Plants that bake, anneal and coat 200 mm silicon wafers need a 25-slot wafer cassette for hot steps in which ordinary plastic carriers warp. It stands on a tool's elevator with the wafers level. Operators load and carry it mouth up, sometimes straight from the oven. Wafers also slide between two cassettes docked mouth to mouth.

Existing equipment fixes some features:
- The tool nest straddles a 6.35 mm round bar, 101.6 mm behind the mouth and centred 5 mm above the stage.
- The carrying handle hooks under the middle of a like bar 12.7 mm behind the mouth and bears on another at 101.6 mm, both centred 5 mm below the top.

| Item | Target or limit |
|---|---|
| Volume | 300 a year |
| Works cost | About €600, with no costly dedicated tooling |
| Wafers | 25, each 200 × 0.725 mm, 53 g |
| Slots at 20 °C (SEMI E1) | Pitch 6.35 ± 0.05 mm; first middle 25.4 ± 0.1 mm above stage; floors 201–203.5 mm apart, 1.5–1.9 mm wide; flanks 8° |
| Outside | Width 212–220 mm, height 203 ± 0.5 mm (nest); depth up to 250 mm (oven shelf) |
| Empty mass | Up to 3 kg |
| Docking | Seen from the mouth: two 4.8 mm pins at left, 4 mm proud; two holes at right. 184.2 mm apart in height, 204.6 mm across; play 0.1–0.6 mm; 40 N sideways knock |
| Wafer position | Seated 0–10 mm inside the mouth; pushed aside, each edge still overlaps its support by 5 mm |
| Standing wafers | Neighbours never touch |
| Carrying | Full, from the handle, no permanent set |
| Surroundings | 20–250 °C; air to 1e-6 mbar; ISO class 3; detergent wash |

## Design

## What heat and tilting ask for

The wafers weigh little: 25 × 0.053 × 9.81 = 13 N. Heat and position decide more. From 20 to 250 °C aluminium grows about 0.54 %, stainless steel 0.4 %, silicon under 0.1 % and PTFE about 4 %. Any soft part that touches the wafers must therefore be free to grow.

Mouth up, the wafers stand on whatever stops them at the rear, and the handle pulls on a bar near one corner of the frame. In vacuum, no blind hole may trap air.

## Two ribbed walls and four rods

| Option | Result |
|---|---|
| Milled from one block | 216 × 216 × 203 mm of aluminium is about 26 kg, nearly all of it chips; loses on cost |
| Extruded walls | 600 × 0.216 m = 130 m a year for a special die, and the slots still need cutting to hold ±0.05 mm |
| Stainless walls | About 6.7 kg a pair; over the mass limit |
| Milled aluminium walls joined by rods | About 2.6 kg, ordinary cutters; chosen |

The walls are 6061-T6, 216 mm deep and 203.2 mm high. They cover the wafer's full depth and stay inside the oven shelf. A 1.6 mm recess in each outer face takes off about 150 g.

The nest and the handle fix three rods: one below, two above. A fourth joins the top rear corners, which would otherwise be 114 mm from the nearest rod. The lower corners have no rod, so only the middle one keeps the lower edges from spreading. Two spare countersunk holes there in each wall stay empty.

## Slots that guide and support

The slot floors are 203 mm apart and 1.7 mm wide. The ribs are 10.3 mm deep. A wafer pushed against one floor still overlaps the opposite ribs by 200 − 182.4 − 10.3 = 7.3 mm, or 6.3 mm beyond their bevelled tips.

At the mouth the ribs are cut back at 15°, and sloping vees narrow their ends to about 0.25 mm at the tips. A wafer that arrives high or low is steered into a slot instead of meeting a blunt end.

## Two soft stops that outgrow the walls

One bar behind the wafers would touch each at a single point and leave it free to roll sideways. Two stops, one in each wall and 181.4 mm apart between noses, centre it. They touch the rim 23.5° behind its widest line and hold the wafer about 3.6 mm inside the mouth.

PTFE is soft against the rim and bears 250 °C, though close to its limit. Bare aluminium ledges would be harder on the rim.

**Lean.** On smooth bars the slots alone limit a standing wafer. It has 1.35 mm free each way 30 mm above and below its centre, so its top leans 1.35 / 30 × 100 = 4.5 mm. Only 5.6 / 2 = 2.8 mm is free between neighbours. A shallow vee for each wafer holds its foot. The tilt drops to about 0.0154 rad over 140 mm, or 2.2 mm, and neighbours leaning together stay about 1.2 mm apart.

**Growth.** PTFE screwed down tight would creep and buckle. Each stop instead slides on an aluminium T-rail that five screws pull onto the groove floor. In one piece, pegged at its middle, its end vees would drift about 2.7 mm from their slots when hot. The vees reach only 0.7 × tan 75° = 2.6 mm each way, so the end wafers could ride out and touch. Each stop is therefore five lengths of five vees, and a screw's tip pegs each length at its middle. Gaps of 1.2 mm take up their growth of 5 × 6.35 × 0.035 = 1.1 mm, and no vee drifts over 2 × 6.35 × 0.035 = 0.44 mm.

Hot, the slots are about 0.05 mm freer each way and the feet of neighbours on one length stand 0.22 mm further apart. The worst pair leans together by 0.0164 × 140 = 2.3 mm and 0.0205 × 140 − 0.22 = 2.7 mm, which leaves about 5.7 − 5.0 = 0.7 mm.

The vees' flanks lie only 15° from the bar's length, so each millimetre of drift asks the wafer to move forward tan 15° / sin 23.5° = 0.67 mm. Flanks of 30° would ask for 1.45 mm and are more likely to jam it. The 0.7 mm vee depth limits the forward push to 0.7 / sin 23.5° = 1.8 mm.

## Rod joints that survive the bake

Each rod end stands in a 4 mm deep seat, and a countersunk M3 screw pulls it against the floor. The rod lengths thus set the slot gap. The seats are 6.45 mm, about 6.40 mm after anodising, for a 6.35 mm rod; they take the shear.

At 0.4 N m a screw pulls 0.4 / (0.2 × 0.003) = 670 N, or 147 MPa in its bored section. When hot, wall and rod outgrow it by about 0.011 mm. The rod's thread starts 14 mm deep, which gives the screw 17.4 mm of free length, so the added stress is at most about 125 MPa. The total of 147 + 125 = 272 MPa stays under the roughly 340 MPa at which A4-70 yields at 250 °C. A thread at the rod's end would leave 3.4 mm to take up the wall's growth.

The handle's lever sets the rod load. With 38.5 N of full cassette, the second bar takes 38.5 × 96.6 / 88.9 = 42 N and the hook √(38.5² + 42²) = 57 N. At mid-span that gives 57 × 197 / 4 / 25.1 = 112 MPa. Aluminium softens too far at 250 °C for this, so the rods are stainless. Annealed 304 yields at about 205 MPa cold but may yield near 120 MPa at 250 °C, too little margin for a hot load in the hand. The rods are therefore strain-hardened 304 that yields at 2 × 112 = 224 MPa or more at 250 °C.

## Pieces at 300 cassettes a year

| Piece | Count | Material | Process and what it asks |
|---|---|---|---|
| Pin plate, socket plate | 1 + 1 | Aluminium 6061-T6, hard anodised | Milled, slots sawn with the plate tilted 8° each way; slots run straight through, groove corners are round |
| Tie rod | 4 | Stainless 304, strain-hardened | Turned from bar of stock diameter, which taps harder; all one length |
| Wafer stop | 10 | PTFE | Milled, five like lengths to a plate; vee roots of R1 suit a 2 mm cutter |
| Stop rail | 2 | Aluminium 6061-T6, anodised | Milled from flat bar; through threads |
| Locating pin | 2 | Stainless 304 | Turned; shoulder sets the height |
| Rod screw M3 × 25, stop screw M3 × 10 | 8 + 10 | Stainless 316 | Bought, ISO 10642, bored through to vent |

The plates differ only in which long edge has three rod seats and in their vented pin seats or sockets, and the rods are all alike. This serves the cost aim.

## Assembly from the pin side

1. Press the pins into the pin plate.
2. Slide five stop lengths onto each rail, their peg holes over its threads, lay the set in its plate's groove and tighten the middle screw first.
3. Stand the four rods in the pin plate and start their screws.
4. Set the socket plate, with its stop fitted, on the rods and start its screws.
5. Square the frame on a surface plate and tighten the rod screws crosswise.

## Check against the brief

| Target | Verdict |
|---|---|
| Volume, cost | Not costed, so quotes for 300 a year are needed before release; stock bar and plate, ordinary cutters and shared features serve the aim |
| Wafers and slots | Met in nominal size: 25 at 6.35 mm, first at 25.4 mm, floors 203 mm apart and 1.7 mm wide, flanks 8°; tolerances to be measured |
| Outside | Met at 20 °C: 216 mm wide, 203.2 mm high, 220 mm deep over the pins. Height missed at 250 °C: 203.2 × 1.0054 = 204.3 mm, over the nest's 203.5 mm, so it must cool before it enters the nest; the buyer must say whether it can |
| Nest and handle bars | Met: 6.35 mm bars at the given places |
| Mass | Met: about 2.6 kg |
| Docking | Met with both cassettes at a like temperature: 5.3 mm sockets leave about 0.45 mm of play after anodising; 40 × 4 / 4.28 = 37 MPa in a pin's shank, against the 120 MPa or so at which annealed 304 may yield hot. Missed between one at 250 °C and a cold one: the pin spacing grows 184.2 × 0.0054 = 1.0 mm, so the hot one must cool first: can the buyer's work wait for that? |
| Position in the mouth | Met: 3.6 mm inside cold, at least about 3.6 − 0.3 = 3.3 mm hot by calculation |
| Edge overlap | Met: 6.3 mm cold, about 5.7 mm hot |
| Standing wafers | Met by calculation: about 1.2 mm apart cold and 0.7 mm hot, with stops in five lengths; to be tested hot |
| Carrying | Met by calculation: 112 MPa against the 224 MPa or more at which the strain-hardened rods must yield at 250 °C; to be tested hot before release |
| 250 °C, vacuum, ISO class 3, detergent wash | To be tested; screws and pin seats are vented |

Weak spots that stay open:
- Long bakes soften the walls and relax the screws. The stop screws have under 2 mm of free length and suffer most: heat can add up to about 0.0017 × 193 000 = 330 MPa to their 147 MPa, so they could yield and slacken. They need a longer free length inside stainless steel, as the rod screws have, since more length in an aluminium rail would not lower the stress; a steel rail with deeper-set threads is to be worked out before release. All are retightened in service, and the seats keep the rods in place meanwhile.
- Wafers at the ends of each stop length must slide forward, by up to 0.44 × 0.67 = 0.3 mm, as the stops grow. This depends on friction at the ribs and may shed particles, to be counted against ISO class 3 over hot cycles.
- Hot, the top slot stands about 1 mm higher, so the slot heights hold only at room temperature: will any tool pick wafers from it hot?
- Anodising does not stand acid or alkali baths: is the buyer's detergent near neutral?

One more needs a rule for use: only weight and friction keep the wafers in; tipped mouth down, they slide out and can burn or cut the operator. The instructions therefore say to carry it only mouth up, by the handle and in gloves that resist heat and cuts.

design.py (build123d, millimetres) builds the pieces and their assembly, and ends with product, the parts list, where each made piece names the folder of its shop programs. Its other words: joins: how the copies of a body hold; order: each copy with the way it comes from, and how far; carries: the load of its use; yearly: how many are made in a year; spec: the ratings, loads, sizes and flows of such a product.

FILE: design.py
"""Open-frame aluminium cassette for 25 wafers of 200 mm, standing H-bar down with its mouth toward -y."""
from math import asin, cos, degrees, radians, sin, tan

from build123d import *


# Wafer slots, SEMI E1: the middle of the first lies 25.4 above the H-bar end face
SLOTS, PITCH, FIRST_SLOT = 25, 6.35, 25.4
SLOT_SPAN = (SLOTS - 1) * PITCH
FLOOR_GAP, FLOOR_W, FLANK = 203, 1.7, 8
LEAD_IN, LEAD_IN_L, LEAD_IN_R = 15, 172, 3
# The rib tips are bevelled, and a sloping vee at each slot's entry points their ends, to steer a wafer up or down
BEVEL, TIP_LAND, ENTRY_X, ENTRY_SLOPE = 30, 0.9, 5, 33
BEVEL_DEPTH = (PITCH - TIP_LAND) / 2 / tan(radians(BEVEL))

# Frame
WIDTH, DEPTH, HEIGHT = 216, 216, 2 * FIRST_SLOT + SLOT_SPAN
FRONT, REAR = -DEPTH / 2, DEPTH / 2

# Side plate: thicknesses count from its outer face. Its edges are broken, but drawn sharp
PLATE_T = 16.8
BAND_T = 9.5
FLOOR_T = (WIDTH - FLOOR_GAP) / 2
SLOT_DEPTH = PLATE_T - FLOOR_T
RIBBED_H, RIBBED_R = 162, 2
RECESS_H, RECESS_DEPTH, RECESS_R = 161, 1.6, 5
RECESS_COVE = (RECESS_R**2 - (RECESS_R - RECESS_DEPTH) ** 2) ** 0.5

# Screws: ISO 10642 M3 in A4-70, drilled through so that the blind threads vent. All take 0.4 N m.
THREAD, THREAD_PITCH, TAP_DRILL, CLEARANCE = 3, 0.5, 2.5, 3.4
HEAD_D, HEAD_KEY, KEY_DEPTH, SINK_D = 6.72, 2, 1.3, 7.2
HEAD_SUNK = (SINK_D - HEAD_D) / 2
SCREW_VENT = 0.8
ROD_SCREW_L, STOP_SCREW_L = 25, 10
DRILL_POINT = 140

# Tie rods: the lower one is the H-bar. Their ends stand in seats, which locate them and take the shear
SEAT_D, SEAT_DEPTH = 6.45, 4
ROD_D, ROD_L, ROD_CHAMFER = 6.35, WIDTH - 2 * (BAND_T - SEAT_DEPTH), 0.2
# The thread begins deep in the rod, so that the screw's free length takes up the plate's growth when hot
RELIEF_L, ROD_TAPPED, ROD_DRILLED = 14, 21, 23
ROD_INSET, ROD_FROM_EDGE, H_BAR_FROM_FRONT = 12.7, 5, 101.6
H_BAR_Y = FRONT + H_BAR_FROM_FRONT
ROD_YS = (FRONT + ROD_INSET, H_BAR_Y, REAR - ROD_INSET)
ROD_Z = HEIGHT / 2 - ROD_FROM_EDGE
ROD_HOLES = [(y, z) for z in (ROD_Z, -ROD_Z) for y in ROD_YS]
ROD_PLACES = [(y, z) for y, z in ROD_HOLES if z > 0 or y == H_BAR_Y]

# Wafer stop: a round-nosed bar across the ribs, in five lengths whose ends are thinned to clear the groove's round corners.
# Each length is pegged at its middle, and the gaps between them take up their growth when hot
STOP_VEES, STOP_GAP = 5, 1.2
STOP_Y, STOP_SCREW_STEP = 37, STOP_VEES * PITCH
STOP_ZS = [n * STOP_SCREW_STEP for n in (-2, -1, 0, 1, 2)]
STOP_W, STOP_L, STOP_PROUD, STOP_END_T = 8, STOP_SCREW_STEP - STOP_GAP, 0.5, 5
FOOT_W, FOOT_L, STOP_PLAY = 10, 24, 0.5
GROOVE_T, GROOVE_W, GROOVE_L, GROOVE_R = 5.5, FOOT_W + STOP_PLAY, 158, 3.2
STOP_T = PLATE_T + STOP_PROUD - GROOVE_T
FOOT_T, NOSE_X = STOP_T - STOP_END_T, STOP_T - STOP_W / 2
NOTCH_W, NOTCH_T = STOP_W + STOP_PLAY, GROOVE_T + FOOT_T - STOP_PLAY
# A vee for each wafer faces its rim and centres its foot, so that standing wafers lean clear of each other.
# The vees are too flat to wedge it against the ribs: it rides up the flank as the hot bar grows.
VEE_ANGLE, VEE_DEPTH, VEE_R, VEE_FACING = 150, 0.7, 1, 23.5

# Stop rail: a tapped T, screwed tight to the groove's floor. The stop's lengths slide on it as they grow,
# each pegged by the tip of its own screw
RAIL_L = 146
RAIL_T, RAIL_NECK_T, RAIL_W, RAIL_NECK_W, RAIL_PLAY = 4.5, 2.5, 6.8, 4.8, 0.2
PEG_D, PEG_DEPTH = 3.1, 7

# Locating pins, pressed in to their shoulders, and the sockets that take those of a second cassette
PIN_D, PIN_PROUD, PIN_CHAMFER = 4.8, 4, 0.5
PIN_X, PIN_FROM_EDGE = 5.7, 9.5
PIN_ZS = (HEIGHT / 2 - PIN_FROM_EDGE, PIN_FROM_EDGE - HEIGHT / 2)
PIN_SEAT_D, PIN_SEAT = 3.5, 7.5
SHANK_D, SHANK_L = PIN_SEAT_D + 0.02, 7
SHANK_LEAD, SHANK_LEAD_L = 15, 0.8
PIN_DRILL, PIN_DRILLED, PIN_VENT = 3.3, 8.5, 1.5
PIN_PLACES = [Location((PIN_X, FRONT, z), (90, 0, 0)) for z in PIN_ZS]
SOCKET_D = 5.3
SOCKET_DEPTH = 6


def drilled_hole(d, depth):
    """A blind hole with the drill's point, from z = 0 downward."""
    with BuildPart() as hole:
        with BuildSketch(Plane.XZ):
            point = d / 2 / tan(radians(DRILL_POINT / 2))
            Polygon((0, 0), (0, -depth - point), (d / 2, -depth), (d / 2, 0), align=None)
        revolve()
    return hole.part


def vee(root, depth, half_angle):
    """Corners of a vee whose root is at x = root and which opens toward +x."""
    half = depth * tan(radians(half_angle))
    return (root, 0), (root + depth, -half), (root + depth, half)


def side_plate(up):
    """Outer face on x = 0, ribs toward +x. The three top rods sit toward +z if up is 1, toward -z if it is -1."""
    flare = SLOT_DEPTH * tan(radians(FLANK))
    with BuildPart() as plate:
        with BuildSketch(Plane.XZ) as section:
            Rectangle(BAND_T, HEIGHT, align=(Align.MIN, Align.CENTER))
            Rectangle(PLATE_T, RIBBED_H, align=(Align.MIN, Align.CENTER))
            fillet(section.vertices().filter_by(lambda v: abs(v.X - BAND_T) < 0.01 and abs(v.Y) < ROD_Z), RIBBED_R)
            # Recess in the outer face, with a cove at each band
            with Locations((RECESS_DEPTH - RECESS_R, 0)):
                SlotCenterToCenter(RECESS_H - 2 * RECESS_COVE, 2 * RECESS_R, rotation=90, mode=Mode.SUBTRACT)
            # Wafer slots, and the bevels of the rib tips
            with GridLocations(0, PITCH, 1, SLOTS):
                Polygon((FLOOR_T, -FLOOR_W / 2), (PLATE_T, -FLOOR_W / 2 - flare),
                        (PLATE_T, FLOOR_W / 2 + flare), (FLOOR_T, FLOOR_W / 2), align=None, mode=Mode.SUBTRACT)
                Polygon(*vee(PLATE_T - BEVEL_DEPTH, BEVEL_DEPTH, BEVEL), align=None, mode=Mode.SUBTRACT)
        extrude(amount=DEPTH / 2, both=True)

        # Lead-in across the rib ends at the mouth
        with BuildSketch(Location((FLOOR_T, FRONT, 0), (0, 0, LEAD_IN)) * Plane.YZ.location):
            with Locations((-LEAD_IN_R, 0)):
                SlotOverall(LEAD_IN_L, 2 * LEAD_IN_R, rotation=90)
        extrude(amount=PLATE_T, mode=Mode.SUBTRACT)

        # Entry vees, which the slope opens a little wider than the bevel
        half_angle = degrees(asin(sin(radians(BEVEL)) / cos(radians(ENTRY_SLOPE))))
        with BuildSketch(Location((ENTRY_X, FRONT, 0), (0, 0, ENTRY_SLOPE)) * Plane.YZ.location), GridLocations(0, PITCH, 1, SLOTS):
            Polygon(*vee(0, -PITCH, half_angle), align=None)
        extrude(amount=2 * PLATE_T, mode=Mode.SUBTRACT)

        # Groove for the feet of the stop's lengths, and notches for its ends
        with BuildSketch(Plane.YZ.offset(GROOVE_T)), Locations((STOP_Y, 0)):
            RectangleRounded(GROOVE_W, GROOVE_L, GROOVE_R)
        extrude(amount=PLATE_T, mode=Mode.SUBTRACT)
        with BuildSketch(Plane.YZ.offset(NOTCH_T)), Locations((STOP_Y, 0)):
            Rectangle(NOTCH_W, HEIGHT)
        extrude(amount=PLATE_T, mode=Mode.SUBTRACT)

        # Seats for the rod ends
        with Locations(*[Location((BAND_T, y, up * z), (0, 90, 0)) for y, z in ROD_PLACES]):
            Hole(SEAT_D / 2, SEAT_DEPTH)

        # Countersunk holes for the rod screws and the stop screws
        with Locations(*[Location((0, y, z), (0, -90, 0)) for y, z in ROD_HOLES],
                       *[Location((RECESS_DEPTH, STOP_Y, z), (0, -90, 0)) for z in STOP_ZS]):
            CounterSinkHole(CLEARANCE / 2, SINK_D / 2, depth=BAND_T, counter_sink_angle=90)
    return plate.part


def make_pin_plate():
    with BuildPart() as plate:
        add(side_plate(1))
        with Locations(*PIN_PLACES):
            add(drilled_hole(PIN_DRILL, PIN_DRILLED), mode=Mode.SUBTRACT)
            Hole(PIN_SEAT_D / 2, PIN_SEAT)
        # Vents from the room behind each pin to the inner face
        with Locations(*[Location((BAND_T, FRONT + PIN_SEAT, z), (0, 90, 0)) for z in PIN_ZS]):
            Hole(PIN_VENT / 2, BAND_T - PIN_X)
    return plate.part


def make_socket_plate():
    with BuildPart() as plate:
        add(side_plate(-1))
        with Locations(*PIN_PLACES):
            add(drilled_hole(SOCKET_D, SOCKET_DEPTH), mode=Mode.SUBTRACT)
    return plate.part


def make_tie_rod():
    with BuildPart() as rod:
        Cylinder(ROD_D / 2, ROD_L)
        chamfer(rod.edges().filter_by(GeomType.CIRCLE), ROD_CHAMFER)
        with Locations(Plane.XY.offset(ROD_L / 2), Plane.YX.offset(ROD_L / 2)):
            add(drilled_hole(TAP_DRILL, ROD_DRILLED), mode=Mode.SUBTRACT)
            Hole(THREAD / 2, ROD_TAPPED)
            add(drilled_hole(CLEARANCE, RELIEF_L), mode=Mode.SUBTRACT)
    return rod.part


def rail_section(play=0):
    """The T of the stop rail, its neck on x = 0; with play, the slot that runs on it."""
    with BuildSketch() as section:
        Rectangle(RAIL_T, RAIL_NECK_W + play, align=(Align.MIN, Align.CENTER))
        with Locations(((RAIL_NECK_T + RAIL_T) / 2, 0)):
            Rectangle(RAIL_T - RAIL_NECK_T + 2 * play, RAIL_W + play)
    return section.sketch


def make_wafer_stop():
    """One length of a stop: foot on x = 0, nose toward +x, vees toward the mouth."""
    with BuildPart() as stop:
        with BuildSketch():
            with Locations((FOOT_T, 0)):
                Rectangle(NOSE_X - FOOT_T, STOP_W, align=(Align.MIN, Align.CENTER))
            with BuildLine():
                ThreePointArc((NOSE_X, -STOP_W / 2), (STOP_T, 0), (NOSE_X, STOP_W / 2))
                Line((NOSE_X, STOP_W / 2), (NOSE_X, -STOP_W / 2))
            make_face()
        extrude(amount=STOP_L / 2, both=True)
        # Foot, with the slot for the rail
        with BuildSketch():
            Rectangle(FOOT_T, FOOT_W, align=(Align.MIN, Align.CENTER))
            add(rail_section(RAIL_PLAY), mode=Mode.SUBTRACT)
        extrude(amount=FOOT_L / 2, both=True)
        # Hole for the screw's tip
        with Locations(Rotation(0, -90, 0)):
            add(drilled_hole(PEG_D, PEG_DEPTH), mode=Mode.SUBTRACT)
        # Vees for the wafers
        with BuildSketch(Location((NOSE_X, 0, 0), (0, 0, -VEE_FACING)) * Plane.XZ.location) as vees, GridLocations(0, PITCH, 1, STOP_VEES):
            Polygon(*vee(STOP_W / 2 - VEE_DEPTH, VEE_DEPTH, VEE_ANGLE / 2), align=None)
            fillet(vees.vertices().group_by(Axis.X)[0], VEE_R)
        extrude(amount=STOP_W, both=True, mode=Mode.SUBTRACT)
    return stop.part


def make_stop_rail():
    """Neck on x = 0, head toward +x."""
    with BuildPart() as rail:
        extrude(rail_section(), amount=RAIL_L / 2, both=True)
        with Locations(*[Location((0, 0, z), (0, -90, 0)) for z in STOP_ZS]):
            Hole(THREAD / 2)
    return rail.part


def make_screw(length):
    """Top of the head on z = 0, shank toward -z."""
    with BuildPart() as screw:
        Cylinder(THREAD / 2, length, align=(Align.CENTER, Align.CENTER, Align.MAX))
        Cone(THREAD / 2, HEAD_D / 2, (HEAD_D - THREAD) / 2, align=(Align.CENTER, Align.CENTER, Align.MAX))
        with BuildSketch():
            RegularPolygon(HEAD_KEY / 2, 6, major_radius=False)
        extrude(amount=-KEY_DEPTH, mode=Mode.SUBTRACT)
        Hole(SCREW_VENT / 2)
    return screw.part


def make_locating_pin():
    """Shoulder on z = 0, nose toward +z."""
    with BuildPart() as pin:
        Cylinder(PIN_D / 2, PIN_PROUD, align=(Align.CENTER, Align.CENTER, Align.MIN))
        chamfer(pin.edges().sort_by(Axis.Z)[-1], PIN_CHAMFER)
        Cylinder(SHANK_D / 2, SHANK_L - SHANK_LEAD_L, align=(Align.CENTER, Align.CENTER, Align.MAX))
        with Locations((0, 0, -SHANK_L)):
            Cone(SHANK_D / 2 - SHANK_LEAD_L * tan(radians(SHANK_LEAD)), SHANK_D / 2, SHANK_LEAD_L, align=(Align.CENTER, Align.CENTER, Align.MIN))
    return pin.part


if __name__ == "__main__":
    rod, stop, rail, pin = make_tie_rod(), make_wafer_stop(), make_stop_rail(), make_locating_pin()
    rod_screw, stop_screw = make_screw(ROD_SCREW_L), make_screw(STOP_SCREW_L)
    left = Location((-WIDTH / 2, 0, HEIGHT / 2))
    right = Location((WIDTH / 2, 0, HEIGHT / 2), (0, 180, 0))
    rods = [Location((0, y, HEIGHT / 2 + z), (0, 90, 0)) for y, z in ROD_PLACES]
    rails = [side * Location((GROOVE_T, STOP_Y, 0)) for side in (left, right)]
    stops = [side * Location((GROOVE_T, STOP_Y, z)) for side in (left, right) for z in STOP_ZS]
    rod_heads = [end.offset(WIDTH / 2 - HEAD_SUNK).location for end in (Plane.YX, Plane.XY)]
    stop_heads = [Location((RECESS_DEPTH + HEAD_SUNK, STOP_Y, z), (0, -90, 0)) for z in STOP_ZS]
    assembly = Compound(children=[
        left * make_pin_plate(),  # Pin plate-1
        right * make_socket_plate(),  # Socket plate-1
        *[place * rod for place in rods],  # Tie rod
        *[place * stop for place in stops],  # Wafer stop
        *[place * rail for place in rails],  # Stop rail
        *[place * head * rod_screw for head in rod_heads for place in rods],  # Rod screw
        *[side * head * stop_screw for side in (left, right) for head in stop_heads],  # Stop screw
        *[left * place * pin for place in PIN_PLACES],  # Locating pin
    ])

product = {
    "name": "Aluminium wafer cassette, 25 slots, 200 mm",
    "yearly": 300,
    "pieces": {
        # The plates' grey is that of undyed hard anodising
        "Pin plate": {"folder": "pin_plate", "material": "aluminium 6061-T6", "finish": "#626264 anodised aluminium"},
        "Socket plate": {"folder": "socket_plate", "material": "aluminium 6061-T6", "finish": "#626264 anodised aluminium"},
        "Tie rod": {"folder": "tie_rod", "material": "stainless steel 304, strain-hardened", "finish": "stainless steel"},
        "Wafer stop": {"folder": "wafer_stop", "material": "PTFE", "finish": "white plastic"},
        "Stop rail": {"folder": "stop_rail", "material": "aluminium 6061-T6", "finish": "anodised aluminium"},
        "Locating pin": {"folder": "locating_pin", "material": "stainless steel 304", "finish": "stainless steel"},
        "Rod screw": {"bought": f"ISO10642 M{THREAD}x{ROD_SCREW_L} vented", "material": "stainless steel 316", "finish": "stainless steel"},
        "Stop screw": {"bought": f"ISO10642 M{THREAD}x{STOP_SCREW_L} vented", "material": "stainless steel 316", "finish": "stainless steel"},
    },
    "joins": [[f"Locating pin-{n}", "Pin plate-1", "press"] for n in (1, 2)],
    "order": [
        {"put": ["Pin plate-1"]},
        {"put": ["Locating pin-1", "Locating pin-2"], "from": [0, -1, 0], "travel": 20},
        {"group": "pin side stop", "steps": [
            {"put": ["Stop rail-1"]},
            {"put": [f"Wafer stop-{n}" for n in (1, 2, 3, 4, 5)], "from": [0, 0, 1], "travel": RAIL_L + FOOT_L},
        ]},
        {"put": ["@pin side stop"], "from": [1, 0, 0], "travel": 20},
        {"put": [f"Stop screw-{n}" for n in (1, 2, 3, 4, 5)], "from": [-1, 0, 0], "travel": 20},
        {"put": [f"Tie rod-{n}" for n in (1, 2, 3, 4)], "from": [1, 0, 0], "travel": 20},
        {"put": [f"Rod screw-{n}" for n in (1, 2, 3, 4)], "from": [-1, 0, 0], "travel": 30},
        {"group": "socket side", "steps": [
            {"put": ["Stop rail-2"]},
            {"put": [f"Wafer stop-{n}" for n in (6, 7, 8, 9, 10)], "from": [0, 0, 1], "travel": RAIL_L + FOOT_L},
            {"put": ["Socket plate-1"], "from": [1, 0, 0], "travel": 20},
            {"put": [f"Stop screw-{n}" for n in (6, 7, 8, 9, 10)], "from": [1, 0, 0], "travel": 20},
        ]},
        {"put": ["@socket side"], "from": [1, 0, 0], "travel": 30},
        {"put": [f"Rod screw-{n}" for n in (5, 6, 7, 8)], "from": [1, 0, 0], "travel": 30},
    ],
    "carries": [{"on": ["Pin plate-1", "Socket plate-1"], "newtons": 13}],  # 25 wafers of 53 g on the ribs
    "spec": {
        "mates": [["Pin plate-1", "wafer slots 200", [0, 0, HEIGHT / 2], [0, 0, 1]], ["Tie rod-4", "H-bar"],
                  ["Pin plate-1", "transfer pins"], ["Socket plate-1", "transfer sockets"]],
        "wafer": 200, "range_c": [20, 250], "bake_c": 250, "mbar": 1e-6,
        "size": [WIDTH, DEPTH + PIN_PROUD, HEIGHT], "grams": 2600,
        # Carried full and mouth up: the handle hooks under the front rod and bears on the middle one
        "loads": [{"on": "Tie rod-1", "newtons": 57, "way": [0, -0.7, 0.7]}, {"on": "Tie rod-2", "newtons": 42, "way": [0, 0, -1]}],
    },
}
